**Hand-over after the visit to the mountain supply service**

They supply huts and rescue posts that have no road, and want a folding heavy-lift cargo drone that two people can take there in a van. Other services have asked for the same, so plan for 3,000 a year.

What it must do:
- Carry 30 kg of goods, closed in and dry. Their largest box is 500 x 350 x 250 mm. The pilot must see the load's weight before take-off.
- Hover 18 minutes with that load, and cruise at 20 m/s.
- Weigh 65 kg ready to fly with its packs, and 95 kg at take-off.
- Land under control if any one motor stops.
- Stand a hard touchdown at three times its weight.
- Work outdoors from -20 to 45 °C, to IP55.

Room:
- Open, with the rotors turning, it stays inside their 3.5 m landing squares.
- Folded, it takes no more than 1.3 m in length, 1.15 m in width and 1.2 m in height. Folding and changing packs are done by hand, without tools.

Given units:
- Two of our standard packs: 52.22 V, 38 Ah, 1,984 Wh and 11.3 kg each. A pack is 316 mm wide, 275 high and 156 deep over its plug, and lifts out upward.
- Our parachute: 300 x 200 x 170 mm, 2.1 kg, with open sky above it.

Cost: the aircraft without packs, sensors, radio and parachute should cost us no more than €8,000 to build.

We assemble and test in house and have a general machine shop. Around us are the usual suppliers: foundries, forges, composite and sheet-metal shops, moulders of plastic, rubber and foam, extruders, tube benders, printing bureaus, spring makers and board assemblers.

## Design

**1. Size for the mass it will have.** The parts add up to about 72 kg ready to fly, an estimate still to be weighed, so I size for 102 kg at take-off, not 95. A quarter of that is 102 x 9.81 / 4 = 250 N, the lift of one corner in hover. A hard touchdown puts three times as much, 750 N, on each leg.

**2. Eight rotors on four arms.** Four single rotors of up to 1.7 m would fit the landing square, but one stopped motor would bring the aircraft down. Eight rotors in a flat ring fit at 990 mm diameter, but their motors stand 1.36 m from the centre. Arms hinged at the body's corners would then fold to about 1.56 m long, and there would be eight hinges. I put two 1,375 mm rotors on each of four pods, one above and one below, turning against each other. The aircraft then covers about 3.1 x 2.8 m.

If one motor stops, its partner at peak torque gives 15 / 10.5 = 1.43 times its hover thrust, or 0.71 of the pod's. The opposite pod matches that. The other two pods need 1.29 times hover, or 13.5 N m a motor, below the 15 N m peak.

**3. Direct-drive motors.** Hover at 102 kg takes about 10.5 N m at 1,400 rpm.
- The stator is 100 mm across and 33 long. At 21 kPa of shear in the air gap it gives 21,000 x 2π x 0.05² x 0.033 = 10.9 N m continuously. That is a thin margin, but a longer stator adds mass eight times.
- At 48 rpm/V a motor gives 0.2 N m/A, so 15 N m takes 75 A. The controller gives 77 A.
- Two 6002 bearings are preloaded with 300 N, above the peak thrust of 125 x 1.43 = 179 N.
- A nut clamps the cap on the shaft's collar with 10 kN. That face, 17 to 25 mm across, opens at 10,000 x (25² + 17²) / (8 x 25) = 46 N m. I estimate 34 N m at 20 m/s.

**4. Moulded blades.** Sixteen blades an aircraft make 48,000 a year. Laid-up carbon would be lighter, but hand work on that number doesn't suit the cost aim. The blades are PA6-GF30, up to 12 mm thick in the profile and 13 at the eye. So thick a section would form voids in one shot, so a core is moulded first and a skin round it. Each blade swings on a shoulder bolt and folds 90° either way. Blades are paired by moment to 30 g mm.

**5. Arms that pass each other when folded.** The arms are 50 x 46 carbon tube, 355 g each. Aluminium of that size would weigh about 630 g. At peak thrust the tube bears 358 N x 636 mm / 3,480 mm³ = 65 MPa where it leaves its root.

With upright hinges, the folded front arm's upper blades would lie some 744 mm above the ground, and the rear arm's axis is at 725. So the hinges lean, by 7.5° in front and 11.3° behind. The front pods sink to about 500 mm and the rear ones rise to about 870.

At peak thrust the bending at a hinge is 358 x 0.738 = 264 N m. Over 68 mm between the fork's flanges that is 3.9 kN, or 77 MPa of shear if the 8 mm pivot bolt takes it all.

**6. A latch that takes up wear.** A hand lever with two cams pulls the root onto the fork, past centre, through disc springs. They give 1.6 kN at 76 mm from the pivot, or 122 N m. Lift presses the front arms onto their stops. The rear arms' thrust stands about 3.7° off the hinge's axis, toward folding, which gives at most 358 x sin 3.7° x 0.739 = 17 N m. A rigid link would lose its pull with the first wear; the springs lose a ninth per 0.1 mm. A sprung tongue catches the shut lever, and a Hall switch reports it.

**7. Two crossbeams and two rails.** Each crossbeam is one casting with both forks, the latch pins' seats and spigots for the rails. The rails are 25 x 60 x 2 box section, bonded and cross-bolted. The packs stand crosswise, one on each side of the parachute, so all three lift out upward. A pack has 1.2 mm of play a side across and 0.6 fore and aft. Warming by 30 K takes about 0.3 of that.

**8. Power by the shortest way.** Each pack drops onto a blind-mate socket with a locking bail, and an isolator keeps an empty bay dead. Copper bars on each crossbeam feed the nearer arms, with a 100 A fuse for each motor. Leads pass the hinge in clips and lie in a loose coil in the arm tube, which gives the slack for folding. The plus and minus leads between the two crossbeams run together in one rail, to spare the compass.

The flight computer's plate, 0.41 kg, stands on four mounts of 0.3 N/mm: √(1,200 / 0.41) / 2π = 8.6 Hz, below the rotors' 19 Hz or so in empty hover.

**9. A foam case on a metal frame.** Foam is light and takes up little water, but it can't carry a bolt's load. Two aluminium hoops take the weight to four hangers, each under a 40 kg load cell. A cross of webbing, screwed to the hoops in the four corners of the case, holds the load in the middle; a buckle on each leg draws it tight. The bare door would leave gaps of 0.5 mm at the roof and 1.5 mm at the ends, so it shuts against a soft seal, glued all round the doorway. The fixed wall leaves the same 1.5 mm at its ends, and the roof's grooves 1 mm on each side of the hoops; hot melt fills both.

**10. Legs as two hoops.** Each side is one bent 28 x 2 tube. The worst lever is at the rear corner, 224 mm from its pad: 750 x 224 / 992 mm³ = 169 MPa, below the yield of 6061-T6.

**Making 3,000 a year**
- Die-cast A380, with draft, then machined where it mates: crossbeams, arm roots, levers, motor bases and caps, controller housings, leg sockets, hanger lugs.
- Extruded or stock 6061-T6, sawn, bent, milled or drilled: rails, pod brackets, blade clamps, trunnions, hoops, braces. Hoops and braces are bent first and hardened to T6 afterwards: a leg's bend stretches its outside by 14 / 60 = 23%, and T6 would crack.
- Turned steel: shafts, rotor rings.
- Injection moulded with even walls and draft: ASA shells, nylon guides, hooks and clamps; the blades in two shots.
- Laser-cut 5052 sheet: hangers, plates, socket brackets.
- Steam-moulded foam: case panels and ends.
- Moulded EPDM: pads, cable boots.
- Pressed and sintered bronze: cam seats.
- Bought: carbon tubes, stators, magnets, bearings, packs, sensors, load cells, parachute, door seal, load strap.

**Assembly and service**
1. Bond and bolt the rails and crossbeams in a jig.
2. Fit load cells, guides, hooks, sockets, isolators and bars.
3. Fit the legs and braces.
4. Build and balance the motors, build each arm, hang it and set its latch.
5. Connect the leads; fit the avionics, nose and tail.
6. Fit the parachute, case, propellers and packs.

A motor comes off with four screws, once its propeller, its cooling cover and the pod's covers are off. Its leads have plugs in the pod. The tail top lifts off after four screws.

**Check against the brief**
- 30 kg load: to be tested, as the margin is thin. With the load near the middle, each motor takes 10.5 of about 11 N m continuous. Standing 200 mm toward one end, the load would add 30 x 200 / 102 / 700 = 8% there, which is above the continuous rating. So the webbing holds it in the middle, and the flight computer bars take-off when the load cells find it more than 40 mm off, lengthwise or across. At 40 mm both ways, the pod at that corner takes 30 x 40 / 102 x (1 / 700 + 1 / 840) = 3% more, or 10.8 N m a motor.
- Goods box: met. The case is 580 x 416 x 310 inside, and 276 high under the door latch when that is pressed open. Within its seal the doorway is 564 x 292. Keeping the goods dry is to be tested, as the latch's slot in the door is covered only by its slider, and the foam door can yield to the seal at its upper corner 400 mm from its only latch. If rain gets in there, the door needs a second latch.
- Weight shown: four load cells; accuracy to be tested.
- 18 minutes: missed. 10.5 N m x 147 rad/s x 8 is 12.3 kW. At 85% efficiency that is 14.5 kW, and 3,968 Wh lasts about 16 minutes, to empty packs. At 95 kg it would draw 14.5 x (95 / 102)^1.5 = 13.0 kW and last 18 minutes, with nothing left to land on, so larger rotors on longer arms have to be worked out too, with the torque they take, the mass they add and the 1.3 m they must fold into.
- 20 m/s: to be tested.
- 65 and 95 kg: missed, at about 72 and 102. The solid blades are part of the price. Carbon ones must replace them, and the rest of the 7 kg has to come out of the frame, arms and shells, not the motors, which have no torque to spare. Both changes press on the €8,000.
- Landing square: met, 3.1 x 2.8 m.
- Folded size: met, about 1.12 x 1.01 x 1.03 m.
- Two people and a van: to be tested. Without its packs it weighs about 72 - 2 x 11.3 = 49 kg, or 25 kg for each of them to lift.
- By hand, without tools: met by levers, hooks and bails. With the packs out, one side must be folded after the other, its rear arm first. With both rear arms folded and both front arms open, the aircraft would tip onto its nose. The hoops and their front pads must reach further forward, until it stands in any order of folding; how far has to be worked out.
- One motor stopped: to be tested. Most of the others run above their continuous rating, so it must land at once.
- Hard touchdown: to be tested; the tube holds by the sum above.
- IP55: to be tested. The shells have no seals; each unit under them is sealed by itself, and the motors are vented.
- -20 to 45 °C: to be tested.
- Packs and parachute: met, both fit as given. The rails stand 325 mm apart for the packs' 316, and the packs leave 223 mm for the parachute's 200, with nothing above it.
- €8,000: not costed. That has to be done before release, with the carbon blades in it. Stock sections and one housing for controllers and flight computer serve it; carbon blades don't.

**Seven kilos over, and nose-heavy half folded**

The model that follows doesn't have the longer hoops, the lighter parts or the larger rotors yet. All hold up release: the hoops because people could be hurt, the blades and other lighter parts and the rotors with their arms because the brief isn't met without them.

design.py (build123d, millimetres) builds the pieces and their assembly, and ends with product, the parts list, where each made piece names the folder of its shop programs. Its other words: bodies: what moves as one, the first standing still; joins: how the copies of a body hold; joints: a tree, each at 0 in the pose drawn; stops: copies that meet at the end of a range; cables: drawn only; order: each copy with the way it comes from, and how far; show: about six seconds of the product at work; limbs: a latch, tab or flap that bends as part of its piece; carries: the load of its use; yearly: how many are made in a year; spec: the ratings, loads, sizes and flows of such a product; drives: what moves each axis; tools: tool points with their payload; balances: it walks, flies, swims or balances. Part 1 of 5:

FILE: design.py
"""Folding coaxial cargo drone: four folding arms, eight rotors, two packs, a parachute and a foam cargo case."""
import math
from collections import defaultdict, namedtuple
from functools import cache

from build123d import *

# The nose points to -y; +x is the aircraft's left side.

# Rotor, heights from the motor's mounting face
ROTOR_R = 687.5
MOTOR_Z = 44                                    # mounting faces above and below the pod's centre
MOTOR_HOLES = [(x, y) for x in (-34, 34) for y in (-50, 50)]   # outside the bell, for a straight driver
DOWEL, DOWEL_L, MOTOR_DOWELS = 4, 10, [(22, y) for y in (-50, 50)]
EAR, EAR_T, EAR_GRIP = 15, 5, 138               # the ears' corners are turned true for the second chucking
STOCK = 0.5                                     # machining stock on die castings
STATOR_D, STATOR_H, STATOR_BORE, STATOR_Z, SLOTS, POLES = 100, 33, 40, 21, 24, 28
AIR_GAP = 0.6
BELL_D, BELL_BORE, BELL_Z, BELL_TOP = 110, 106, 19, 64
BEARING_BORE, BEARING_D, BEARING_W, BEARING_Z = 15, 32, 9, (4, 49)   # 6002-2RS
TUBE_TOP, BEARING_SEAT = BEARING_Z[1] + BEARING_W, BEARING_D + 0.02   # seat 32 H7, with retaining compound
SHAFT_SEAT, SHAFT_SHOULDER, SHAFT_COLLAR, HUB_FOOT, SHAFT_HOLLOW, SHAFT_HOLLOW_DEPTH = 16, 18, 25, 60.5, 10, 56
SHAFT_THREAD, SHAFT_PITCH, SHAFT_RELIEF, SHAFT_NUT, SHAFT_NUT_H = 15, 1, 2, 25, 5   # for a lock nut DIN 981 KM2
SHAFT_PILOT, SHAFT_PILOT_H = 13, 5              # centres the blade clamp
TRIM_R, TRIM_CUPS, TRIM_D, TRIM_DEPTH = 47, 6, 7, 4   # cups for the bell's balance weights
PRESS, SLIP, SHAFT_WASHER, WAVE_SPRING = 0.04, 0.02, 2, 2
CAP_TOP, CAP_HUB, CAP_RIM, CAP_SPIGOT, SPOKE_TOP = 76, 52, 1.5, 6, 69.5   # hub and spokes
FAN_D, FAN_WALL, FAN_VANES, FAN_SCREW_R = 130, 2, 24, 42
CLAMP_PLATE, CLAMP_GAP, CLAMP_BLOCK, CLAMP_R, CLAMP_END_R = 6, 17.5, 30, 25, 15
CLAMP_STOCK, CLAMP_MILLED = 0.4, 18             # on the extrusion's faces; the slot is milled from there outward
CLAMP_H = 2 * CLAMP_PLATE + CLAMP_GAP
CLAMP_HOLES = [(x, y) for x in (-8.5, 8.5) for y in (-16, 16)]
CLAMP_BORE, CLAMP_BORE_DEPTH = 9.5, 9
BLADE_PIVOT, BLADE_EYE, BLADE_ROOT, BLADE_BOLT, BLADE_BUSH, BLADE_FOLD = 35, 36, 13, 8, 12, 90   # eye, bolt and bush
BLADE_WASHER, BUSH_L, BLADE_NUT = 1.5, 16, 6    # the bush stands out of the eye and carries the washers
BLADE_SPRING = CLAMP_GAP - BLADE_ROOT - 2 * BLADE_WASHER   # a wave washer under the root, as fitted
BLADE_SHOULDER = CLAMP_H - 0.05                 # the nut seats on the bolt's shoulder, and can't bend the cheeks
BLADE_LAND = 0.8                                # leading and trailing edges
BLADE_HEEL = BLADE_EYE / 2 - 0.15               # a flat on the eye, for the gate
CORE_UNDER, CORE_SHARE, CORE_MARGIN, CORE_TO, CORE_BOSS, CORE_HEEL = 4.6, 0.36, 3, 500, 17, 14.5   # the first shot lies where the blade is deeper than one wall
PIP_D, PIP_TIP, PIP_UNDER, PIP_FROM, PIP_PITCH = 2.5, 0.8, 0.25, 106, 54   # the core's stand-offs, which end just under the skin's face
BLADE_ROWS = [  # from the pivot, chord, pitch angle, thickness, lead of the chord's middle, rise
    (6, 30, 0, 12, 0, 0), (24, 35, 0, 12, 0, 0), (48, 39, 6, 11, -1, 0), (85, 54, 16, 10.5, -4, 0), (130, 73, 20, 10, -7, 0),
    (190, 88, 18.5, 9, -9, 0.5), (270, 88, 16, 8.2, -8, 1), (370, 80, 13, 7, -6, 2), (470, 69, 10.5, 5.6, -4, 3),
    (570, 56, 8.5, 4.2, -3, 4), (625, 46, 7.5, 3.2, -4, 4.5), (ROTOR_R - BLADE_PIVOT - 0.5, 32, 7, 2.2, -8, 5)]

# Pod and controllers
DIHEDRAL = 3.5                                  # the pod's lean toward the body
ARM_D, ARM_BORE, BOND = 50, 46, 0.2             # bore
BRACKET_L, BRACKET_RING, BRACKET_FLAT, BRACKET_WEB = 84, 55, 28.5, 2.6
BRACKET_RAIL = (44, 56, 31, 47.5)               # y from, y to, z from, z to
POD_WALL, POD_WAIST, POD_BLEND, POD_TOP, POD_MOUTH = 1.8, 33, 12, 70, 113
POD_WAIST_PLAN = [(82, 0), (79.5, 24), (62.5, 58), (27, 77), (-40, 76), (-65, 47), (-67.5, 0)]
POD_END_PLAN = [(66, 0), (64, 16), (51, 43), (22, 62), (-29, 61), (-59.5, 33), (-61.5, 0)]
POD_SCREWS = [(-22, z) for z in (-37.5, 37.5)]
ESC_L, ESC_W, ESC_DEEP, ESC_WALL, ESC_FIN, ESC_FINS, ESC_PITCH = 114, 68, 16.5, 2, 8, 14, 5.6
ESC_AT, ESC_FACE, ESC_LUG = 134, 28, 6          # centre from the pod, joint face from the arm's axis, corner lugs
ESC_BOLTS = [(x, y) for x in (-51.5, 51.5) for y in (-29.3, 29.3)]
ESC_NOTCH = (11.2, 10.3)                        # room for a socket on the corner nuts
BOARD_L, BOARD_W, BOARD_T, BOARD_NOTCH, PAD_T = 106, 61, 1.6, 11, 1
BOARD_HOLES = [(x, y) for x in (-36.4, 36.4) for y in (-25.5, 25.5)]
BOOT_W, BOOT_H, BOOT_L, BOOT_SQUEEZE = 42, 11, 22, 0.88
BOOT_HOLES = [(-16.5, 4), (-10, 5.5), (-3, 5.5), (3.8, 4.5), (10.1, 4.5), (16.4, 4.5)]   # signal, plus, minus, three phases
VENT_D, VENT_Z, VENT_PATCH = 2.5, 6, 8
COUPLER_W, COUPLER_H, COUPLER_L, COUPLER_NOSE, COUPLER_BARB, COUPLER_PITCH = 21, 11, 20, 8, 0.4, 6.5   # the plugs on the boot's end
TERMINAL_POST, COMB_WALL, COMB_PLAY = 4.4, 1.2, 0.3
COIL_R, COIL_TURNS = 16, 4                      # the leads' slack in the tube
SPLIT, PEG = 0.3, 4                             # each half of a clamp stays so far from the middle; a peg sets it on its tube

# Arm hinge, in the root's frame: x along the arm, +y toward the side it folds to
PIVOT_X, PIVOT_OFF, PIVOT_D = 246, 34, 8
ROOT_D, ROOT_FROM, ROOT_SEAT, ROOT_TO, ROOT_WAY, ROOT_BOLT_X = 58, -10, 22, 118, 46, 100   # bores
COLLAR_X, COLLAR_T, COLLAR_H, GUSSET_Y, GUSSET_L = 16, 6.5, 37, (-16, 0, 16), 30
FORK_GAP, FORK_OUT, FORK_PAD, LUG_R, STOP_X = 60.1, 76.4, 26, 15.5, 17
LINK_X, LINK_Y, LINK_L, LINK_SWING, LINK_SLOT = -18, -42, 80, 15, 7
LINK_D, LINK_EYE, LINK_T, LINK_BOLT = 6, 14, 7, 110   # eye bolt DIN 444 M6 x 110
TRUNNION, TRUNNION_L, TRUNNION_PIN, TRUNNION_TOP = 15, 61, 18, 36.8
SPRINGS_L, NUT_GAP = 11.1, 1                    # shut, the springs are 0.9 shorter than free, and the thin nut stands clear of the trunnion
PIVOT_BUSH, PIVOT_BUSH_L, PIVOT_FLANGE = 10, 10, 1
CAM_R, CAM_THROW, CAM_PAST, CAM_PIN, CAM_CHEEK, LEVER_L, LEVER_OPEN, LEVER_RANGE = 9, 3, 7, 6, 9, 80, 75, 106   # cam
SEAT_T, SEAT_LIP, SEAT_Y, SEAT_SCREW_Y = 3.5, 0.8, (-47.5, -31), -34.5   # the cams' bronze seat
MAGNET_X, MAGNET_D, MAGNET_H, SWITCH_H, SWITCH_LEAD = 68, 6, 3, 10, 4
CUFF_TO, CUFF_R, CUFF_FLAT, CUFF_DRAFT, CUFF_RIB, CUFF_RIB_W = 174, 27.7, 28.5, 0.6, 3.5, 4
SAFETY_T, SAFETY_W, SAFETY_BARB, SAFETY_LIFT = 2, 14, 2.6, 7   # the lever's safety catch

# Crossbeams: x across, y away from the middle of the aircraft, z along the hinges
Beam = namedtuple("Beam", "y z lean turn kink angle arm fold cant")   # place, lean, turn, droop of the ends; the arm's angle, length and fold; the pod's roll
FRONT = Beam(-275, 609, 7.5, 180, 4.8, 32.5, 754, 119, 6.7)
REAR = Beam(255, 725, 11.3, 0, -4.4, 35.5, 739, 128, 8)
LINK_RANGE = {FRONT: 30, REAR: 56}              # until the open lever meets the nose or the tail
BEAM_KINK, BEAM_DRAFT, BEAM_WEB = 122, 0.6, 3.5
FLANGE_IN, FLANGE_OUT, FLANGE_DEEP = 30.6, 37.6, 66   # at the forks
MIDDLE_IN, MIDDLE_OUT, MIDDLE_DEEP = 33.2, 36.8, 44
SHELL_SCREW, PLATE_SCREW, TRAY_BOLT, WEB_HOLE = (86, 26), (106, 28), 67, (142, 30)
HARNESS_X, HARNESS_Y, HARNESS_Z, HARNESS_D, HARNESS_PEG = 198, 22, 18, 14, 5   # two clips hold an arm's leads above and below the latch's tail
RAIL_X, RAIL_Y, RAIL_Z, RAIL_SLOPE, RAIL_W, RAIL_H, RAIL_WALL = 175, -10, 668, 11.5, 25, 60, 2
SPIGOT_L, SPIGOT_PLAY, SPIGOT_WALL, SPIGOT_BOLTS = 55, 0.4, 3.5, (16, 42)   # a side, filled with epoxy: the rail's bore is as extruded
RAIL_PORT, RAIL_PORT_D = 85, 12                 # leads leave the rail's underside ahead of the rear pack
SLEEVE_D = 8                                    # keeps a bolt from crushing the rail

# Landing gear
LEG_D, LEG_WALL, LEG_LEAD, LEG_BEND, SKID_X, SKID_Z, SPLAY = 28, 2, 0.5, 60, 244, 17, 7
LEG_CORNER, LEG_RAKE = {FRONT: -413, REAR: 499}, {FRONT: 10.5, REAR: -19}
SOCKET_D, SOCKET_L, SOCKET_FLOOR, SOCKET_PLATE, SOCKET_BOLT = 35.5, 72, 16, 5, 56
SOCKET_SCREWS = {FRONT: (-27, 38), REAR: (-27, 42)}   # across, from the leg
SOCKET_ROWS = (14, 50)
BRACE_D, BRACE_WALL, BRACE_Z, BRACE_LEVEL, BRACE_BEND, BRACE_HOLE, BRACE_PEG = 16, 1.5, 236, 135, 60, 12, 34
TEE_SCREWS, TEE_FLANGE, TEE_DRAFT = [(23, 16), (23, -16)], 4, 3.2
PAD_Y, PAD_L = (-259, 275), 46
DRAIN_AT, DRAIN_D = 86, 5                       # up the front legs from the corner: the anodising bath runs out there
CLIP_Z, CLIP_EYE = (380, 290), 17.5
ANTENNA_Z, ANTENNA_TURN = {FRONT: 464, REAR: 555}, {FRONT: -35, REAR: 55}

# Packs, parachute and hooks
PACK_Y, PACK_W, PACK_BODY, PACK_T, PACK_H, PACK_CAP, PACK_PLUG = {FRONT: -147, REAR: 182}, 316, 298, 84, 275, 40, 92
GUIDE_OFF, GUIDE_W, GUIDE_TOP, GUIDE_BOTTOM, GUIDE_IN, RAIL_BOLT_Z = 12, 24, 55, -62, 145, 16
GUIDE_LEAD, GUIDE_LEAD_L = 3, 16                # the taper at a guide's top
PACK_PLAY = (1.2, 0.6)                          # a side, across and fore and aft: a pack 30 K warm takes 0.3 of it, the frame's scatter 0.5
BLADES, BLADE_PITCH, BLADE_H, SHROUD_W, SHROUD_H = 10, 5.6, 13, 16, 15.5   # the socket's contacts, and the ribs that guard them
ISOLATOR_L, ISOLATOR_T, ISOLATOR_Z, ISOLATOR_EAR = 88, 12, (-11, 27), 2
PLUG_L, PLUG_W, PLUG_H, PLUG_SCREW, PLUG_GAP, PLUG_PIN_X, SHEET = 84, 22, 15, 34, 1, 35, 3
NOSE_W, NOSE_H, PACK_LIFT = 90, 24, 300
LOCK_Y, LOCK_Z, LOCK_OPEN = 7, 7.5, 25          # the bail's pivot on the socket
CHUTE_Y, CHUTE_Z, CHUTE_BOLTS, CHUTE_DROP, CHUTE_CATCHES = 15, 645, (-33, 45), 18, (-54, 40)
HOOK_Y, HOOK_W, HOOK_T, HOOK_R = {FRONT: PACK_Y[FRONT] + GUIDE_OFF, REAR: 102}, 24, 4.5, 34
FINGER_T, FINGER_ROOT, FINGER_LIFT = 3.5, 160, 6.5   # angles round the cup; a thumb lifts the finger with 35 to 45 N
BARB_AT, BARB_TIP, BARB_W, THUMB_TAB = 5.5, 28, 4.4, 28   # from the cup's centre
BAR_L, BAR_W, BAR_T, BAR_OFF, TRAY_L, TRAY_H = 70, 25, 5, 14.5, 157, 10
BAR_FEED, BAR_BRANCH, BAR_ROW, BAR_FIXING, FUSE_PITCH, FUSE_TAB, LUG_BARREL = 10, 29, 6.5, 9, 30, 0.8, 7
INSERT_D, INSERT_L, INSERT_PILOT, INSERT_PROUD = 7.2, 9.5, 6.5, 0.3   # the fuse is clamped on the brass, not on the plastic
DAMPER_D, DAMPER_H, DAMPER_STUD, DAMPER_FLATS, DAMPER_END = 14, 15, 8, 8, 3   # under the front plate
STANDBY_AT, STANDBY_SIZE, STANDBY_SCREW = (98, -6), (33, 28, 11), 11   # the second converter, on the front web
PLATE_L, PLATE_W, PLATE_T, COMPUTER_X, MODULE_X, MODULE_HOLES = 226, 70, 2, -42, 60, (-20, 20)

# Cargo case
CASE_Y, CASE_L, CASE_W, CASE_Z, CASE_TOP, CASE_WALL = 4, 580, 472, 51, 417, 28
CASE_END = {FRONT: (30, 57, 288, 24), REAR: (47, 84, 303, 26)}   # depth at the top, deepest and its height, depth at the bottom
CASE_SUNK, CASE_SILL, CASE_BAND = 17, 20, 42
HOOP_X, HOOP_W, HOOP_T, HOOP_R, HOOP_GAP = 185, 25, 6, 15, 12   # the frame in the foam
HANGER_Y, HANGER_W, HANGER_T, HANGER_EYE, LUG_BOLT = {FRONT: -212, REAR: 175}, 25, 4, 14, 21
HANGER_PITCH, HANGER_BUSH, HANGER_FLANGE = 18, 9, 1.5   # two bolts at the foot keep the case from swinging
CELL_L, CELL_W, CELL_H, CELL_BOLTS, CELL_DROP = 64, 16, 14, (42, 56), 10
DOOR_Z, HINGE_X, HINGE_Z, HINGE_Y, HINGE_L, DOOR_OPEN = 72, 228, 62, (-198, 200), 80, 90
LATCH_Y, LATCH_W, LATCH_Z, LATCH_TOP, LATCH_TRAVEL = 118, 110, 310, 402, 9
STRAP_T, STRAP_W, STRAP_L, HINGE_SCREW, KEEPER_SCREW, KEEPER_POST = 3, 60, 150, 25, 17, 10
ANCHOR_D, ANCHOR_L, ANCHOR_Z = 14, 18, (50, 130)   # up from the door's lower edge
SEAL_W, SEAL_T, SEAL_LIP = 8, 8, 3              # round the doorway, as the shut door squeezes it; only a lip passes the latch's keeper
LASH_W, LASH_T, LASH_END, LASH_PLATE, LASH_SCREW = 25, 2, 20, 2.5, 26   # the load strap's webbing and end plates; its screws' height over the floor

# Nose and tail
SHELL_WALL, SHELL_R, NOSE_SEAM, NOSE_TUB_Y = 2.2, 9, -452, 70
NOSE_FACETS = {  # three points on each facet of the left half
    "roof": [(0, -493, 669), (0, -217, 722), (100, -217, 722)],
    "back": [(0, -207, 722), (100, -207, 722), (0, -204, 640)],
    "back corner": [(150, -226, 720), (128, -207, 724), (160, -222, 650)],
    "upper side": [(167, -430, 630), (167, -275, 609), (152, -260, 714)],
    "lower side": [(167, -430, 630), (167, -275, 609), (146, -400, 530)],
    "upper corner": [(167, -430, 630), (148, -492, 638), (143, -487, 668)],
    "lower corner": [(167, -430, 630), (148, -492, 638), (140, -455, 540)],
    "face": [(0, -513, 665), (50, -513, 665), (0, -481, 549)],
    "cheek": [(80, -508, 665), (145, -494, 665), (80, -474, 549)],
    "chin": [(0, -480, 549), (100, -476, 549), (0, -455, 517)],
    "bilge": [(149, -400, 545), (149, -340, 545), (122, -400, 519)],
    "floor": [(0, -453, 517), (100, -453, 517), (0, -345, 521)]}
RIDGE_FACETS = {
    "roof": [(0, -493, 667.5), (0, -217, 720.5), (50, -217, 720.5)],
    "face": [(0, -517, 665), (50, -517, 665), (0, -485, 549)],
    "flank": [(59, -517, 665), (80, -503, 665), (57, -485, 549)],
    "side": [(84, -500, 665), (88, -440, 665), (84, -470, 549)],
    "chin": [(0, -485, 549), (50, -485, 549), (0, -461, 522)],
    "floor": [(0, -470, 523), (50, -470, 523), (0, -420, 521)],
    "back": [(0, -420, 520), (50, -420, 520), (0, -420, 660)]}
PLINTH_FACETS = {
    "top": [(0, -438, 705), (50, -438, 705), (0, -323, 722)],
    "front": [(0, -451, 677), (50, -451, 677), (0, -444, 704)],
    "side": [(88, -440, 679), (88, -370, 692), (74, -440, 704)],
    "quarter": [(88, -380, 690), (45, -306, 704), (72, -380, 714)],
    "back": [(0, -306, 704), (40, -306, 704), (0, -318, 722)],
    "under": [(0, -440, 660), (50, -440, 660), (0, -310, 684)]}
BELLY_FACETS = {
    "top": [(0, -275, 640), (50, -275, 640), (0, -400, 640)],
    "back": [(0, -250, 578), (50, -250, 578), (0, -261, 508)],
    "heel": [(0, -261, 505), (50, -261, 505), (0, -292, 473)],
    "floor": [(0, -292, 473), (50, -292, 473), (0, -345, 478)],
    "ramp": [(0, -345, 478), (50, -345, 478), (0, -402, 505)],
    "front": [(0, -402, 505), (50, -402, 505), (0, -412, 530)],
    "side": [(118, -275, 580), (118, -400, 596), (108, -300, 475)]}
TAIL_FACETS = {
    "roof": [(0, 271, 768), (50, 271, 768), (0, 373, 803)],
    "crest": [(0, 373, 803), (50, 373, 803), (0, 406, 794)],
    "brow": [(0, 404, 796), (50, 404, 796), (0, 417, 745)],
    "back": [(0, 417, 745), (50, 417, 745), (0, 417, 694)],
    "under back": [(0, 417, 693), (50, 417, 693), (0, 405, 645)],
    "floor": [(0, 410, 647), (50, 410, 647), (0, 325, 628)],
    "keel": [(0, 325, 628), (50, 325, 628), (0, 250, 624)],
    "upper side": [(122, 255, 725), (122, 405, 695), (113, 375, 800)],
    "lower side": [(122, 255, 725), (122, 405, 695), (112, 300, 626)],
    "upper corner": [(122, 370, 702), (85, 417, 692.6), (113, 378, 800)],
    "lower corner": [(122, 370, 702), (85, 417, 692.6), (112, 352, 635)],
    "front": [(0, 220, 600), (50, 220, 600), (0, 260, 800)]}
NOSE_SCREWS, TAIL_SCREWS, BELLY_SCREWS = [(151, 88), (149, 150)], [(104, 108)], [(80, 102)]
RADAR_Y, RADAR_Z, RADAR_TOP, RADAR_D, RADAR_HOLE_R = -382, 702, 856, 112, 42
STEREO_X, STEREO_Z, STEREO_D = 60, 691, 11
LAMP_X, LAMP_Z, LAMP_L, LAMP_W = 111, 643, 58, 28
FOOT_X, FOOT_Z = 108, 527
TAIL_FOOT_X, TAIL_FOOT = (58, 64, 70), (391, 643)   # three ribs a side
CATCH_Z, CATCH_SCREWS, CATCH_T, CATCH_WALL = 590, (-11, 7), 3, 5.8
RTK_X, RTK_Y, RTK_Z, RTK_TOP, RTK_EAR, RTK_EAR_T, COAX_HOLE = 159, 291, 806, 834, 31, 4.5, 8
CAMERA_Y, CAMERA_Z, VISION_Z, VISION_SCREW, VISION_TILT = -432, 477, 533, 45, 20   # the lenses look so far ahead of straight down
BEZEL, BUTTON_Y, BUTTON_Z, BUTTON_HOLE, CREASE_Z, PORT_Y = 4, -463, 649, 10, 557, -428
REAR_RADAR_Z = 157

UP = (Align.CENTER, Align.CENTER, Align.MIN)
X, Y, Z = Vector(1, 0, 0), Vector(0, 1, 0), Vector(0, 0, 1)
SIDES = (1, -1)
CUT, KEEP = Mode.SUBTRACT, Mode.INTERSECT
TAP_DRILL = {3: 2.5, 4: 3.3, 5: 4.2, 6: 5, 8: 6.8}
PITCH = {3: 0.5, 4: 0.7, 5: 0.8, 6: 1, 8: 1.25}
NUTS = {4: (7, 3.2, 5), 5: (8, 4.7, 6.2), 6: (10, 5.2, 7), 8: (13, 6.8, 9.2)}   # across flats, hexagon, overall


def sin(a):
    return math.sin(math.radians(a))


def cos(a):
    return math.cos(math.radians(a))


def tan(a):
    return math.tan(math.radians(a))


def spot(place, *p):
    """A point of a frame, seen from outside it."""
    return (place * Pos(*p)).position


def way(place, *v):
    """A direction of a frame, seen from outside it."""
    return spot(place, *v) - place.position


def facing(at, z, x=None):
    return Plane(origin=at, z_dir=z, x_dir=x).location


def other_side(place):
    """The place of the mirrored copy on the right side."""
    p, x, z = place.position, way(place, X), way(place, Z)
    return facing((-p.X, p.Y, p.Z), (-z.X, z.Y, z.Z), (x.X, -x.Y, -x.Z))


def pierce(place, at, along):
    """Where a line meets a frame's xy plane."""
    at, along, n = Vector(at), Vector(along), way(place, Z)
    return at + along * ((place.position - at).dot(n) / along.dot(n))


def rect(x0, x1, y0, y1):
    return [(x0, y0), (x1, y0), (x1, y1), (x0, y1)]


def centred(length, width):
    return rect(-length / 2, length / 2, -width / 2, width / 2)


def outline(points, z=0.0, inset=0.0, r=0.0):
    """A closed outline at height z, set in by inset, its corners rounded."""
    pts = [Vector(*p, z) for p in points]
    turn = math.copysign(1, sum(a.cross(b).Z for a, b in zip(pts, pts[1:] + pts[:1])))
    corners = []
    for a, b, c in zip(pts[-1:] + pts, pts, pts[1:] + pts[:1]):
        u, v = (b - a).normalized(), (c - b).normalized()
        mitre = Z.cross(u + v) * (turn / (1 + u.dot(v)))
        hollow = -1 if u.cross(v).Z * turn < 0 else 1
        at, radius = b + mitre * inset, max(r - hollow * inset, 0.3) if r else 0
        back = radius * math.sqrt((1 - u.dot(v)) / (1 + u.dot(v)))
        corners.append((at - u * back, at + (mitre - mitre.normalized()) * (hollow * radius), at + v * back))
    edges = []
    for corner, after in zip(corners, corners[1:] + corners[:1]):
        if r:
            edges.append(Edge.make_three_point_arc(*corner))
        edges.append(Edge.make_line(corner[2], after[0]))
    return Wire(edges)


def drafted(points, z0, z1, draft=1.0, r=0.0, inset=0.0):
    """A block on that outline at z0, which narrows by its draft toward z1."""
    if not draft:
        return Solid.extrude(Face(outline(points, z0, inset, r)), Z * (z1 - z0))
    return Solid.make_loft([outline(points, z0, inset, r), outline(points, z1, inset + abs(z1 - z0) * tan(draft), r)], ruled=True)


def both_ways(points, height, draft=1.0, r=0.0):
    """A block that narrows to both sides of its parting at z = 0."""
    return Solid.make_loft([outline(points, z, abs(z) * tan(draft), r) for z in (-height, 0, height)], ruled=True)


def slab(x0, x1, y0, y1, z0, z1, r=0.0):
    return drafted(rect(x0, x1, y0, y1), z0, z1, 0, r)


def across(points, x0, x1, draft=0.0, r=0.0):
    """An outline in y and z, drawn out along x."""
    return Plane.YZ * drafted(points, x0, x1, draft, r)


def along_y(points, y0, y1, draft=0.0, r=0.0):
    """An outline in x and z, drawn out along y."""
    return Plane.XZ * drafted(points, -y0, -y1, draft, r)


def rod(a, b, d, draft=0.0):
    """A round bar from a to b, which narrows by its draft."""
    run = Vector(b) - Vector(a)
    at = Plane(origin=a, z_dir=run)
    return Solid.make_cone(d / 2, d / 2 - run.length * tan(draft), run.length, at) if draft else Solid.make_cylinder(d / 2, run.length, at)


def turned(profile):
    """A solid of revolution about z through (radius, z) corners."""
    return Solid.revolve(Face(Wire.make_polygon([(r, 0, z) for r, z in profile])), 360, Axis.Z)


def ring(inner, outer, z0, z1):
    return turned(rect(inner / 2, outer / 2, z0, z1))


def hexagon(flats):
    """Its flats look along x."""
    return circle_points(flats / cos(30), 30, 330, 5)


def circle_points(d, start, end, count):
    return [(d / 2 * cos(a), d / 2 * sin(a)) for a in (start + (end - start) * k / count for k in range(count + 1))]


def facet(points, inside):
    """The frame of a facet, z outward."""
    a, b, c = map(Vector, points)
    n = (b - a).cross(c - a).normalized()
    return facing(a, n if n.dot(a - inside) > 0 else -n)


def middle(facets):
    points = [Vector(0, y, z) for three in facets.values() for _, y, z in three]
    return sum(points, Vector()) / len(points)


def faceted(facets, r, wall=0.0):
    """The body inside these facets and their mirror images, its edges rounded; with wall, the room in it."""
    inside = middle(facets)
    core = Solid.make_box(900, 900, 900, Plane(inside - Vector(450, 450, 450)))
    for three in facets.values():
        left = facet(three, inside)
        for place in [left] + [other_side(left)] * (abs(way(left, Z).X) > 1e-6):
            core = core.split(Plane(place * Pos(0, 0, -r)), Keep.BOTTOM)
    return core.offset_3d([], r - wall)


def hole(at, along, d, depth, **more):
    return {"at": list(Vector(at)), "along": list(Vector(along)), "d": d, "depth": depth, **more}


def tapped(at, along, m, thread, depth=None):
    return hole(at, along, TAP_DRILL[m], depth or thread + 3 * PITCH[m], tap=m, tap_depth=thread)


def drill(holes):
    """Cuts drilled, reamed and tapped holes into the part being built."""
    cutters = []
    for h in holes:
        r, depth = h.get("ream", h["d"]) / 2, h["depth"]
        mouth = [(h["tap"] / 2, -1), (h["tap"] / 2, h["tap_depth"]), (r, h["tap_depth"])] if "tap" in h else [(r, -1)]
        if "countersink" in h:
            mouth = [(h["countersink"] / 2, -1), (h["countersink"] / 2, 0), (mouth[0][0], h["countersink"] / 2 - mouth[0][0]), *mouth[1:]]
        cutters.append(facing(h["at"], h["along"]) * turned([(0, -1), *mouth, (r, depth), (0, depth + r / tan(59))]))
    add(cutters, mode=CUT)


# ---------------------------------------------------------------- Motor and rotor
BASE_HOLES = [hole((x, y, EAR_T), -Z, d, EAR_T + 1) for points, d in ((MOTOR_HOLES, 5.5), (MOTOR_DOWELS, DOWEL + 0.1)) for x, y in points]


@cache
def cast_motor_base():
    seat, tube = BEARING_D / 2 - STOCK, STATOR_BORE / 2 + STOCK
    low, high, top = BEARING_Z[0] + BEARING_W - STOCK, BEARING_Z[1] + STOCK, TUBE_TOP + STOCK
    with BuildPart() as base:
        for x, y in MOTOR_HOLES:
            reach, arm = math.hypot(x, y), Rot(0, 0, math.degrees(math.atan2(y, x)))
            add(drafted(rect(MOTOR_DOWELS[0][0] - 6 if x > 0 else x - EAR / 2, x + EAR / 2, y - EAR / 2, y + EAR / 2), -STOCK, EAR_T, 1.5, 2.5))
            add(arm * drafted([(17, -11), (reach, -5), (reach, 5), (17, 11)], -STOCK, EAR_T, 1.5))
            add(arm * drafted(rect(17, reach - 8, -2, 2), EAR_T, 14, 1.5))
        add(turned([(0, -1), (90, -1), (90, EAR_T + 0.6), (52, EAR_T + 0.6), (24, 13), (0, 13)]), mode=KEEP)
        add(rod((0, 0, -STOCK), (0, 0, 15), 2 * seat + 4), mode=CUT)
        add(turned([(seat, -STOCK), (22.6, -STOCK), (22, STATOR_Z + STOCK), (tube + 0.5, STATOR_Z + STOCK), (tube, top), (seat, top),
                    (seat - 0.3, high), (14.9, high), (14.3, low), (seat - 0.3, low)]))
    return base.part


@cache
def make_motor_base():
    with BuildPart() as base:
        add(cast_motor_base())
        add(rod(Z * 0, Z * (TUBE_TOP + 2), EAR_GRIP), mode=KEEP)
        add(rod((0, 0, -1), (0, 0, BEARING_Z[0] + BEARING_W), BEARING_SEAT), mode=CUT)
        add(turned([(0, -1), (BEARING_SEAT / 2 + 1.5, -1), (BEARING_SEAT / 2, 0.5), (0, 0.5)]), mode=CUT)
        add(turned([(0, BEARING_Z[1]), (BEARING_SEAT / 2, BEARING_Z[1]), (BEARING_SEAT / 2, TUBE_TOP - 0.5), (BEARING_SEAT / 2 + 0.5, TUBE_TOP),
                    (STATOR_BORE / 2 - 0.52, TUBE_TOP), (STATOR_BORE / 2 - 0.02, TUBE_TOP - 0.5), (STATOR_BORE / 2 - 0.02, STATOR_Z),
                    (26, STATOR_Z), (26, TUBE_TOP + 2), (0, TUBE_TOP + 2)]), mode=CUT)
        drill(BASE_HOLES)
    return base.part


CAP_HOLES = [tapped((x, y, CAP_TOP), -Z, 5, 14, 15) for x, y in CLAMP_HOLES] + [tapped((0, s * FAN_SCREW_R, SPOKE_TOP), -Z, 3, 7, 8) for s in SIDES]
CAP_RIM_IN = BELL_BORE / 2 - 3


@cache
def cast_motor_cap():
    top, bore, spigot = CAP_TOP + STOCK, SHAFT_SEAT / 2 - STOCK, BELL_BORE / 2 + STOCK
    with BuildPart() as cap:
        with PolarLocations(0, 6, 30):
            add(drafted(rect(CAP_HUB / 2 - 2, CAP_RIM_IN + 1, -3, 3), BELL_TOP, SPOKE_TOP, 3))
        add(turned([(0, BELL_TOP), (CAP_RIM_IN + 1.2, BELL_TOP), (CAP_RIM_IN + 0.8, BELL_TOP + CAP_RIM), (CAP_RIM_IN - 3, SPOKE_TOP), (0, SPOKE_TOP)]), mode=KEEP)
        add(turned([(CAP_RIM_IN, BELL_TOP), (CAP_RIM_IN + 0.3, BELL_TOP - CAP_SPIGOT), (spigot, BELL_TOP - CAP_SPIGOT), (spigot + 0.2, BELL_TOP - STOCK),
                    (BELL_D / 2 + STOCK, BELL_TOP - STOCK), (BELL_D / 2 + STOCK, BELL_TOP + CAP_RIM), (CAP_RIM_IN, BELL_TOP + CAP_RIM)]))
        add(turned([(bore - 0.3, top), (bore, HUB_FOOT - STOCK), (12.8, HUB_FOOT - STOCK), (13, BELL_TOP), (13.4, CAP_TOP - 3.5), (CAP_HUB / 2 - 3.5, CAP_TOP - 3.5), (CAP_HUB / 2 - 3, BELL_TOP),
                    (CAP_HUB / 2, BELL_TOP), (CAP_HUB / 2 - 0.3, top)]))
        for x, y in CLAMP_HOLES:
            add(rod((x, y, CAP_TOP - 3), (x, y, BELL_TOP), 12.4, 2))
            add(rod((x, y, BELL_TOP), (x, y, top), 3.8, 1.5), mode=CUT)
        for s in SIDES:
            add(rod((0, s * FAN_SCREW_R, BELL_TOP), (0, s * FAN_SCREW_R, SPOKE_TOP), 8.5, 3))
        with PolarLocations(TRIM_R, TRIM_CUPS):
            add(rod(Z * BELL_TOP, Z * SPOKE_TOP, TRIM_D + 3.6, 2))
            add(rod(Z * SPOKE_TOP, Z * (SPOKE_TOP - TRIM_DEPTH), TRIM_D, 2), mode=CUT)
    return cap.part


@cache
def make_motor_cap():
    r, bore = BELL_BORE / 2 - 0.02, SHAFT_SEAT / 2
    with BuildPart() as cap:
        add(cast_motor_cap())
        add(turned([(r - 0.5, BELL_TOP - CAP_SPIGOT), (r, BELL_TOP - CAP_SPIGOT + 0.5), (r, BELL_TOP), (BELL_D / 2, BELL_TOP), (BELL_D / 2, CAP_TOP),
                    (bore, CAP_TOP), (bore, HUB_FOOT + 0.5), (bore + 0.5, HUB_FOOT), (15, HUB_FOOT), (15, 50), (0, 50), (0, 80), (60, 80), (60, 50), (r - 0.5, 50)]), mode=CUT)
        drill(CAP_HOLES)
    return cap.part


@cache
def make_rotor_ring():
    inner = BELL_BORE / 2
    with BuildPart() as back_iron:
        add(turned([(inner + 0.4, BELL_Z), (BELL_D / 2, BELL_Z), (BELL_D / 2, BELL_TOP), (inner + 0.4, BELL_TOP), (inner, BELL_TOP - 0.4), (inner, BELL_Z + 0.4)]))
    return back_iron.part


SHAFT_END, THREAD_TOP, RELIEF_TOP = BEARING_Z[0] - WAVE_SPRING, CAP_TOP + SHAFT_NUT_H + 1.5, CAP_TOP - 0.5
SHAFT_TOP, SEAT_TOP, RELIEF_D = THREAD_TOP + SHAFT_PILOT_H, RELIEF_TOP - SHAFT_RELIEF, SHAFT_THREAD - 1.6 * SHAFT_PITCH
# (diameter, height), from each end to the collar
SHAFT_FOOT = [(BEARING_BORE - SLIP - 1, SHAFT_END), (BEARING_BORE - SLIP, SHAFT_END + 0.5), (BEARING_BORE - SLIP, TUBE_TOP), (SHAFT_SHOULDER, TUBE_TOP),
              (SHAFT_SHOULDER, TUBE_TOP + 0.5), (SHAFT_COLLAR, TUBE_TOP + 0.5)]
SHAFT_HEAD = [(SHAFT_PILOT - SLIP - 1, SHAFT_TOP), (SHAFT_PILOT - SLIP, SHAFT_TOP - 0.5), (SHAFT_PILOT - SLIP, THREAD_TOP), (SHAFT_THREAD - 1.2, THREAD_TOP),
              (SHAFT_THREAD, THREAD_TOP - 0.6), (SHAFT_THREAD, SEAT_TOP), (SHAFT_SEAT + PRESS, SEAT_TOP - 1), (SHAFT_SEAT + PRESS, HUB_FOOT), (SHAFT_COLLAR, HUB_FOOT)]
SHAFT_HOLES = [tapped((0, 0, SHAFT_END), Z, 6, 13), hole((0, 0, SHAFT_TOP), -Z, SHAFT_HOLLOW, SHAFT_HOLLOW_DEPTH)]


@cache
def make_motor_shaft():
    """The nut clamps the cap on the collar with 10 kN. That face stays shut up to 45 N m, where the rotor gives 34 at 20 m/s, and carries thrust both ways."""
    with BuildPart() as shaft:
        add(turned([(0, SHAFT_END), *[(d / 2, z) for d, z in SHAFT_FOOT + SHAFT_HEAD[::-1]], (0, SHAFT_TOP)]))
        add(ring(RELIEF_D, SHAFT_COLLAR, SEAT_TOP, RELIEF_TOP), mode=CUT)
        drill(SHAFT_HOLES)
    return shaft.part


@cache
def make_stator():
    with BuildPart() as stator:
        with BuildSketch(Plane.XY.offset(STATOR_Z)):
            Circle(STATOR_D / 2)
            with PolarLocations(STATOR_D / 2, SLOTS):
                Rectangle(3, 2.4, mode=CUT)
            with PolarLocations(26.5, 6):
                Circle(4.5, mode=CUT)
            Circle(STATOR_BORE / 2, mode=CUT)
        extrude(amount=STATOR_H)
    return stator.part


@cache
def make_winding():
    """The coils' heads on one end of the stator."""
    with BuildPart() as winding:
        add(ring(66, 72, 0, 3))
        with PolarLocations(0, SLOTS, 180 / SLOTS):
            add(drafted([(35, -3.9), (47.5, -5.4), (47.5, 5.4), (35, 3.9)], 0, 5.5, 14))
    return winding.part


@cache
def make_magnet_ring():
    with BuildPart() as magnets:
        with BuildSketch(Plane.XY.offset(STATOR_Z)):
            Circle(BELL_BORE / 2 - 0.02)
            Circle(STATOR_D / 2 + AIR_GAP, mode=CUT)
            with PolarLocations(STATOR_D / 2 + AIR_GAP, POLES):
                Rectangle(3.4, 1.4, mode=CUT)
        extrude(amount=STATOR_H)
    return magnets.part


FAN_RIM = CAP_TOP - 6


@cache
def make_cooling_cover():
    r, inner, under = FAN_D / 2, CAP_HUB / 2 + 0.4, CAP_TOP - FAN_WALL
    with BuildPart() as cover:
        with PolarLocations(0, FAN_VANES, 180 / FAN_VANES):
            add(drafted(rect(51.5, r - 2.5, -0.8, 0.8), under + 0.2, BELL_TOP + CAP_RIM, 1))
        add(turned([(0, 60), (r, 60), (r, under - 1), (50, under + 1), (0, under + 1)]), mode=KEEP)
        add(turned([(inner, CAP_TOP), (50, CAP_TOP), (r - 1, under), (r - 0.1, under - 1), (r, FAN_RIM), (r - 1.7, FAN_RIM), (r - 2, under - 1.8), (50, under), (inner, under)]))
        for s in SIDES:
            at = Pos(0, s * FAN_SCREW_R)
            add(at * rod((0, 0, under), (0, 0, SPOKE_TOP), 10.4, 2))
            add(at * rod((0, 0, CAP_TOP), (0, 0, SPOKE_TOP + FAN_WALL), 6.8, 2), mode=CUT)
            add(at * rod((0, 0, 60), (0, 0, CAP_TOP), 3.4), mode=CUT)
            at = Pos(s * BLADE_PIVOT, 0)   # a pocket holds the blade bolt's head while its nut is set
            add(at * drafted(hexagon(NUTS[BLADE_BOLT][0] + 3.6), under, FAN_RIM + 1, 2))
            add(at * drafted(hexagon(NUTS[BLADE_BOLT][0] + 0.4), CAP_TOP, FAN_RIM, 0.6), mode=CUT)
    return cover.part


CLAMP_TIP = BLADE_PIVOT + CLAMP_END_R + 1
CLAMP_CHEEK = [(CLAMP_BLOCK / 2, CLAMP_GAP / 2 - CLAMP_STOCK - 1), (CLAMP_BLOCK / 2 + 1, CLAMP_GAP / 2 - CLAMP_STOCK), (CLAMP_TIP - 6, CLAMP_GAP / 2 - CLAMP_STOCK),
               (CLAMP_TIP, CLAMP_GAP / 2 + 1), (CLAMP_TIP, CLAMP_H / 2 + CLAMP_STOCK)]   # as extruded, with a lead-in for the blade
CLAMP_POCKETS = [(SHAFT_NUT + 1, THREAD_TOP - CAP_TOP + 0.5), (SHAFT_PILOT, SHAFT_TOP - CAP_TOP + 0.5)]   # over the shaft's nut, and on its pilot
CLAMP_SECTION = [(s * x, CLAMP_H / 2 + s * z) for s in SIDES for x, z in [(x, -z) for x, z in CLAMP_CHEEK[::-1]] + CLAMP_CHEEK]


def clamp_plan():
    """The lozenge round the hub and the two blade bolts."""
    a = math.degrees(math.acos((CLAMP_R - CLAMP_END_R) / BLADE_PIVOT))
    edges = []
    for s in SIDES:
        end = [Vector(BLADE_PIVOT + CLAMP_END_R * cos(k * a), CLAMP_END_R * sin(k * a)) * s for k in (-1, 0, 1)]
        hub = [Vector(CLAMP_R * cos(k), CLAMP_R * sin(k)) * s for k in (a, 90, 180 - a)]
        edges += [Edge.make_three_point_arc(*end), Edge.make_line(end[2], hub[0]), Edge.make_three_point_arc(*hub), Edge.make_line(hub[2], -end[0])]
    return Wire(edges)


@cache
def make_blade_clamp():
    with BuildPart() as clamp:
        add(along_y(CLAMP_SECTION, -CLAMP_R - 1, CLAMP_R + 1))
        extrude(Face(clamp_plan()), CLAMP_H, dir=Z, mode=KEEP)
        add([slab(s * CLAMP_MILLED, s * CLAMP_TIP, -CLAMP_R, CLAMP_R, CLAMP_PLATE, CLAMP_PLATE + CLAMP_GAP) for s in SIDES], mode=CUT)
        for d, depth in CLAMP_POCKETS:
            Cylinder(d / 2, depth, align=UP, mode=CUT)
        with Locations(Plane.XY.offset(CLAMP_H)):
            with Locations(*CLAMP_HOLES):
                CounterBoreHole(5.5 / 2, CLAMP_BORE / 2, CLAMP_BORE_DEPTH)
            with Locations((BLADE_PIVOT, 0), (-BLADE_PIVOT, 0)):
                Hole(BLADE_BOLT / 2)
    return clamp.part


def blade_rows(count=24):
    """Rows at even steps, on curves through the named ones."""
    rows, out = BLADE_ROWS, []
    rates = [[(v - u) / (b[0] - a[0]) for u, v in zip(a, b)] for a, b in zip(rows, rows[1:])]
    slopes = [rates[0], *([2 * p * q / (p + q) if p * q > 0 else 0 for p, q in zip(a, b)] for a, b in zip(rates, rates[1:])), rates[-1]]
    for i in range(count + 1):
        x = rows[0][0] + (rows[-1][0] - rows[0][0]) * i / count
        k = max(j for j in range(len(rows) - 1) if rows[j][0] <= x)
        h = rows[k + 1][0] - rows[k][0]
        t = (x - rows[k][0]) / h
        out.append([(1 + 2 * t) * (1 - t) ** 2 * a + t * (1 - t) ** 2 * h * p + t * t * (3 - 2 * t) * b + t * t * (t - 1) * h * q
                    for a, b, p, q in zip(rows[k], rows[k + 1], slopes[k], slopes[k + 1])])
    return out


def camber(row, t):
    """The point of a section's camber line at t, from the leading edge (0, toward +y) to the trailing edge (1)."""
    x, chord, pitch, _, lead, rise = row
    return Vector(x, lead + (0.5 - t) * chord * cos(pitch), rise + (0.5 - t) * chord * sin(pitch) + 0.12 * winged(chord) * chord * t * (1 - t))


def winged(chord):
    return min(max(chord - 36, 0) / 25, 1)


def blade_depth(row, t):
    """A section is thickest at a fifth of its chord, so that its mass lies forward; near the root it fills out to an oval."""
    u = t ** (1 - 0.55 * winged(row[1]))
    return BLADE_LAND + (row[3] - BLADE_LAND) * (4 * u * (1 - u)) ** (0.6 + 0.6 * winged(row[1]))


def aerofoil(row, front=0, back=1, share=1):
    """The section between two points of its camber line, with that share of its depth."""
    stations = [front + (back - front) * (1 - cos(22.5 * k)) / 2 for k in range(9)]
    upper, lower = ([camber(row, t) + Z * s * share * blade_depth(row, t) / 2 for t in stations] for s in SIDES)
    return Wire([Edge.make_spline(upper, parameters=list(range(9))), Edge.make_line(upper[-1], lower[-1]),
                 Edge.make_spline(lower[::-1], parameters=list(range(9))), Edge.make_line(lower[0], upper[0])])


def core_span(row):
    deep = [t / 400 for t in range(400) if blade_depth(row, t / 400) > CORE_UNDER]
    return max(deep[0], CORE_MARGIN / row[1]), min(deep[-1], 1 - CORE_MARGIN / row[1])


def blade_disc(d, thick):
    return turned([(0, -thick / 2), (d / 2 - 0.2, -thick / 2), (d / 2, 0), (d / 2 - 0.2, thick / 2), (0, thick / 2)])


@cache
def whole_blade():
    """Solid throughout: it flutters above 2900 rpm and diverges above 3900, where peak torque turns it at 1800; its neck bears 20 MPa in hover."""
    with BuildPart() as blade:
        add([Solid.make_loft([aerofoil(row) for row in blade_rows()]), blade_disc(BLADE_EYE, BLADE_ROOT)])
        add(slab(-BLADE_EYE, -BLADE_HEEL, -10, 10, -10, 10), mode=CUT)
    return blade.part


@cache
def whole_core():
    with BuildPart() as core:
        add([Solid.make_loft([aerofoil(row, *core_span(row), CORE_SHARE) for row in blade_rows() if row[0] < CORE_TO]),
             blade_disc(BLADE_EYE - 2 * CORE_MARGIN, CORE_SHARE * BLADE_ROOT), blade_disc(CORE_BOSS, BLADE_ROOT)])
        add(slab(-BLADE_EYE, -CORE_HEEL, -10, 10, -10, 10), mode=CUT)   # a flat for the gate
    return core.part


@cache
def core_with_pips():
    """Pairs of pointed studs stand on both faces of the core. Against both halves of the second mould they keep it in the middle."""
    rows = blade_rows(240)
    with BuildPart() as core:
        add(whole_core())
        for x in range(PIP_FROM, CORE_TO, PIP_PITCH):
            row = min(rows, key=lambda row: abs(row[0] - x))
            front, back = core_span(row)
            for foot in (camber(row, front + (back - front) * share) for share in (0.25, 0.75)):
                low, high = sorted(skin.Z for skin, _ in whole_blade().solid().find_intersection_points(Axis(foot, Z)))
                h, r = (high - low) / 2 - PIP_UNDER, PIP_D / 2
                add(Pos(foot.X, foot.Y, (low + high) / 2) * turned([(0, -h), (r - PIP_TIP, -h), (r, PIP_TIP - h), (r, h - PIP_TIP), (r - PIP_TIP, h), (0, h)]))
    return core.part


@cache
def make_ccw_blade_core():
    """The first shot; its boss takes the bush."""
    with BuildPart() as core:
        add(core_with_pips())
        Cylinder(BLADE_BUSH / 2, 2 * BLADE_ROOT, mode=CUT)
    return core.part


@cache
def make_ccw_blade():
    """The second shot, all round the core."""
    with BuildPart() as blade:
        add(whole_blade())
        add(core_with_pips(), mode=CUT)
    return blade.part


def other_hand(piece):
    with BuildPart() as mirrored:
        add(piece)
        mirror(about=Plane.XZ, mode=Mode.REPLACE)
    return mirrored.part


@cache
def make_cw_blade_core():
    return other_hand(make_ccw_blade_core())


@cache
def make_cw_blade():
    return other_hand(make_ccw_blade())


# ---------------------------------------------------------------- Pod and controllers
POD = Rot(0, -DIHEDRAL, 0)                      # the pod's frame in the arm's

def bracket_section():
    """The extrusion: a ring on the tube, and a web to each of four rails."""
    y0, y1, z0, z1 = BRACKET_RAIL
    angle = math.degrees(math.atan2(z0 + 6, y0))
    spread, rise = math.degrees(math.asin(BRACKET_WEB / BRACKET_RING)), BRACKET_WEB / 2 / cos(angle)
    quarter = [(BRACKET_FLAT, 9), *circle_points(BRACKET_RING, 27, angle - spread, 1), (y0, z0 + 6 - rise), (y0, z0), (y1, z0), (y1, z1), (y0, z1), (y0, z0 + 6 + rise),
               *circle_points(BRACKET_RING, angle + spread, 75, 3), (6, BRACKET_FLAT)]
    half = quarter + [(-y, z) for y, z in quarter[::-1]]
    return half + [(-y, -z) for y, z in half]


BRACKET_TAPS = [tapped(spot(POD, x, y, s * MOTOR_Z), way(POD, 0, 0, -s), 5, 17, 18) for s in SIDES for x, y in MOTOR_HOLES]
BRACKET_HOLES = [hole((0, 0, BRACKET_FLAT), -Z, 5.2, 2 * BRACKET_FLAT + 1),
                 *[hole(spot(POD, x, y, s * MOTOR_Z), way(POD, 0, 0, -s), DOWEL - 0.2, DOWEL_L - EAR_T + 1, ream=DOWEL - 0.03) for s in SIDES for x, y in MOTOR_DOWELS],
                 *[tapped(spot(POD, x, s * BRACKET_RAIL[1], z), Y * -s, 4, 8, 10) for s in SIDES for x, z in POD_SCREWS]]


@cache
def make_pod_bracket():
    with BuildPart() as bracket:
        add(across(bracket_section(), -BRACKET_L / 2, BRACKET_L / 2))
        add(rod(X * -BRACKET_L, X * BRACKET_L, ARM_D + BOND), mode=CUT)
        add(POD * slab(-70, 70, -70, 70, -MOTOR_Z, MOTOR_Z), mode=KEEP)
        drill(BRACKET_TAPS + BRACKET_HOLES)
    return bracket.part


@cache
def pod_skin(wall=0.0):
    """The pod's +y half: a shield-shaped waist that blends into two cones."""
    waist, end = ([Vector(p) for p in (*half, *[(x, -y) for x, y in half[-2:0:-1]])] for half in (POD_WAIST_PLAN, POD_END_PLAN))
    sections = []
    for z in range(-POD_TOP, POD_TOP + 1, 10):
        past = abs(z) - POD_WAIST
        slope = min(max((past + POD_BLEND) / (2 * POD_BLEND), 0), 1)
        part = max(past, slope ** 2 * POD_BLEND) / (POD_TOP - POD_WAIST)
        sections.append(outline([tuple(a + (b - a) * part)[:2] for a, b in zip(waist, end)], z, wall * (1 + 0.1 * slope), 34 - 4 * part))
    return Solid.make_loft(sections) & along_y(centred(260, 2 * (POD_TOP - 0.2 - wall)), 0, 90, 3.1)


@cache
def make_pod_cover():
    face = BRACKET_RAIL[1]
    with BuildPart() as cover:
        for x, z in POD_SCREWS:
            add(rod((x, face, z), (x, 85, z), 11.6, -1.5))
        add(pod_skin(POD_WALL / 2), mode=KEEP)
        add(pod_skin() - pod_skin(POD_WALL))
        add(rod((0, 0, 60), (0, 0, 80), POD_MOUTH), mode=CUT)
        add(rod((0, 0, -60), (0, 0, -80), POD_MOUTH), mode=CUT)
        add(across([(-1, -30.5), (26, -29.5), (41.5, -26), (41.5, 26), (26, 29.5), (-1, 30.5)], -75, -58), mode=CUT)   # for the tube and the cable boot
        for x, z in POD_SCREWS:
            add(rod((x, face + 2, z), (x, 85, z), 8.2, -1.5), mode=CUT)
            add(rod((x, face - 1, z), (x, face + 3, z), 4.5), mode=CUT)
    return cover.part


ESC_TOP = ESC_DEEP + ESC_WALL
BOARD_Z = ESC_DEEP - PAD_T                      # the board's underside, which looks at the fins
VENT = facing((ESC_WALL - ESC_L / 2 + VENT_Z * tan(1.5), 0, VENT_Z), (cos(1.5), 0, -sin(1.5)))   # inside the far end wall
HOUSING_HOLES = [*[tapped((x, y, BOARD_Z), Z, 3, 5.5) for x, y in BOARD_HOLES], hole(spot(VENT, 0, 0, -ESC_WALL), way(VENT, Z), VENT_D, ESC_WALL + 1)]


def notched(length, width, nx, ny):
    """A rectangle with its corners cut in."""
    quarter = [(length / 2, width / 2 - ny), (length / 2 - nx, width / 2 - ny), (length / 2 - nx, width / 2)]
    half = quarter + [(-x, y) for x, y in quarter[::-1]]
    return half + [(-x, -y) for x, y in half]


@cache
def cast_controller_housing():
    """Open toward -z; the leads leave at +x, and the fins stand across the arm in the rotor's wash."""
    top = ESC_TOP + ESC_FIN
    with BuildPart() as housing:
        with GridLocations(ESC_PITCH, 1, ESC_FINS, 1):
            add(drafted(centred(2.2, ESC_W - 3), ESC_TOP - 1, top, 2))
        with Locations(*BOARD_HOLES):
            add(rod(Z * (ESC_TOP - 1), Z * (top - 1.2), 6, 2))
        for s in SIDES:   # the plain, bevelled ends
            add(Rot(0, 0, 90 - 90 * s) * (drafted(rect(40.8, ESC_L / 2 - 1, -21.7, 21.7), ESC_TOP - 1, top, 2) & along_y([(40, 0), (70, 0), (ESC_L / 2 - 0.5, ESC_TOP - 0.5), (47, top + 0.5), (40, top + 0.5)], -40, 40)))
        add(drafted(notched(ESC_L, ESC_W, *ESC_NOTCH), 0, ESC_TOP, 1.5, 2))
        add(drafted(centred(ESC_L, ESC_W), 0, ESC_LUG, 1.5, 4))
        add(drafted(notched(ESC_L, ESC_W, *ESC_NOTCH), 0, ESC_DEEP, 1.5, 2, ESC_WALL), mode=CUT)
        for s in SIDES:
            add(Rot(0, 0, 90 - 90 * s) * along_y([(42.4, ESC_DEEP - 1), (54, ESC_DEEP - 1), (53.8, ESC_DEEP + 0.5), (46, top - 2), (43, top - 2)], -20, 20)
                & Rot(0, 0, 90 - 90 * s) * drafted(rect(40, 60, -19.8, 19.8), ESC_DEEP - 1, top, 2), mode=CUT)   # 1.7 clear of the terminals' pins
        with Locations(*BOARD_HOLES):
            add(rod(Z * (ESC_DEEP + 0.5), Z * BOARD_Z, 6.6, 3))
        add(across([(-BOOT_W / 2 - 0.3, -1), (BOOT_W / 2 + 0.3, -1), (BOOT_W / 2, BOOT_H), (-BOOT_W / 2, BOOT_H)], ESC_L / 2 - 4, ESC_L / 2 + 1), mode=CUT)
        with Locations(*ESC_BOLTS):
            add(rod(Z * 0, Z * ESC_LUG, 4.9, 2), mode=CUT)
    return housing.part


@cache
def make_controller_housing():
    with BuildPart() as housing:
        add(cast_controller_housing())
        drill(HOUSING_HOLES)
    return housing.part


def saddle_skin():
    return drafted(centred(ESC_L + 1, ESC_W + 1.5), SPLIT, ESC_FACE, 1, 4.5)


@cache
def make_controller_saddle():
    """Half of the clamp on the tube, and the controller's lid."""
    with BuildPart() as saddle:
        add(saddle_skin())
        add(drafted(centred(ESC_L + 1, ESC_W + 1.5), SPLIT, ESC_FACE - 2, 1, 4.5, 1.8), mode=CUT)
        for x, y in ESC_BOLTS:
            add(rod((x, y, ESC_FACE - 1), (x, y, SPLIT), 9, 0.6))
            add(rod((x, y, SPLIT), (x, y, ESC_FACE), 5, 0.55), mode=CUT)
        for x in (-20, 20):
            add(drafted(rect(x - 0.9, x + 0.9, -ESC_W / 2 + 0.6, ESC_W / 2 - 0.6), ESC_FACE - 1, 8, 0.6))
        add(rod(X * -ESC_L, X * ESC_L, ARM_D), mode=CUT)
        add(rod(Z * (ESC_FACE - 1), Z * (ARM_BORE / 2), PEG, 1))
    return saddle.part


@cache
def make_cable_boot():
    """Seals the six leads into the housing's notch; z runs along the arm."""
    with BuildPart() as boot:
        add(drafted(rect(-BOOT_W / 2, BOOT_W / 2, 0, BOOT_H), 0, BOOT_L, 0))
        for x, d in BOOT_HOLES:
            add(rod((x, BOOT_H / 2, 0), (x, BOOT_H / 2, BOOT_L), BOOT_SQUEEZE * d), mode=CUT)
    return boot.part


BOARD_LEADS_X, BOARD_LEAD_HOLE, TERMINAL_L, TERMINAL_HEEL = ESC_L / 2 - 11, 3.6, 7.5, 2.8
TERMINAL_Z = BOOT_H / 2 + BOARD_T - BOARD_Z     # the barrels' axis, from the board's face
COMB_SEAT = TERMINAL_Z + BOOT_HOLES[1][1] / 2
TERMINALS = {5.5: "Supply terminal", 4.5: "Lead terminal"}


def board_plan():
    return notched(BOARD_L, BOARD_W, BOARD_NOTCH, BOARD_NOTCH - 0.5)


@cache
def make_flight_board():
    """The flight computer fits the controllers' housing."""
    with BuildPart() as board:
        add(drafted(board_plan(), 0, BOARD_T, 0, 1.5))
        with Locations(*BOARD_HOLES):
            Hole(1.6)
    return board.part


@cache
def make_controller_board():
    with BuildPart() as board:
        add(make_flight_board())
        with Locations(*[(BOARD_LEADS_X, -y) for y, _ in BOOT_HOLES[1:]]):
            Hole(BOARD_LEAD_HOLE / 2)
    return board.part


@cache
def make_lead_terminal(barrel):
    """A pin through the board, and a crimp barrel in line with the boot; z = 0 is the board's face, as in the housing."""
    with BuildPart() as terminal:
        add([rod(Z * 0, Z * (BOARD_T + 0.5), BOARD_LEAD_HOLE - 0.2), rod(Z * 0, Z * TERMINAL_Z, TERMINAL_POST), rod((-TERMINAL_HEEL, 0, TERMINAL_Z), (TERMINAL_L, 0, TERMINAL_Z), barrel)])
    return terminal.part


@cache
def make_terminal_comb():
    """Stands on the board under the five crimped barrels, which hold it there: it keeps each upright and in line, with a wall between it and the next. z = 0 is their seat."""
    (first, wide), (last, narrow), heel = BOOT_HOLES[1], BOOT_HOLES[-1], -TERMINAL_HEEL - COMB_PLAY
    plan = rect(heel - COMB_WALL, TERMINAL_L, first - (wide + COMB_PLAY) / 2 - COMB_WALL, last + (narrow + COMB_PLAY) / 2 + COMB_WALL)
    with BuildPart() as comb:
        add([drafted(plan, 0, z, 0.6, 0.6) for z in (-COMB_SEAT, -wide - 1)])
        for y, d in BOOT_HOLES[1:]:
            bay = rect(heel, TERMINAL_L + 1, y - (d + COMB_PLAY) / 2, y + (d + COMB_PLAY) / 2)
            add([drafted(bay, 0, -wide - 2, -0.6), drafted(bay, COMB_WALL, 1 - COMB_SEAT, -0.6), rod((0, y, 0), (0, y, COMB_WALL), TERMINAL_POST + 0.2)], mode=CUT)
    return comb.part


@cache
def make_coupler_half(socket):
    """One half of a keyed plug pair; they meet at x = 0, the socket on the +x side. The plug's barb latches in the socket's window."""
    top = COUPLER_H - 2
    nose = [(-8.5, 2), (8.5, 2), (8.5, top - 2), (6.5, top), (-8.5, top)]
    with BuildPart() as half:
        add(across(rect(-COUPLER_W / 2, COUPLER_W / 2, 0, COUPLER_H), 0, COUPLER_L if socket else -COUPLER_L, 0, 1.5))
        if socket:
            add([Plane.YZ * drafted(nose, 0, COUPLER_NOSE + 0.5, 0), slab(3, 6.5, -2.7, 2.7, top - 1, COUPLER_H)], mode=CUT)
        else:
            add([Plane.YZ * drafted(nose, 0, COUPLER_NOSE, 0, 0, 0.05), along_y([(3.05, top - 1), (3.05, top + COUPLER_BARB), (4, top + COUPLER_BARB), (6, top - 0.1), (6, top - 1)], -2.5, 2.5)])
    return half.part


@cache
def make_thermal_pad():
    with BuildPart() as pad:
        Box(84, 42, PAD_T, align=UP)
    return pad.part
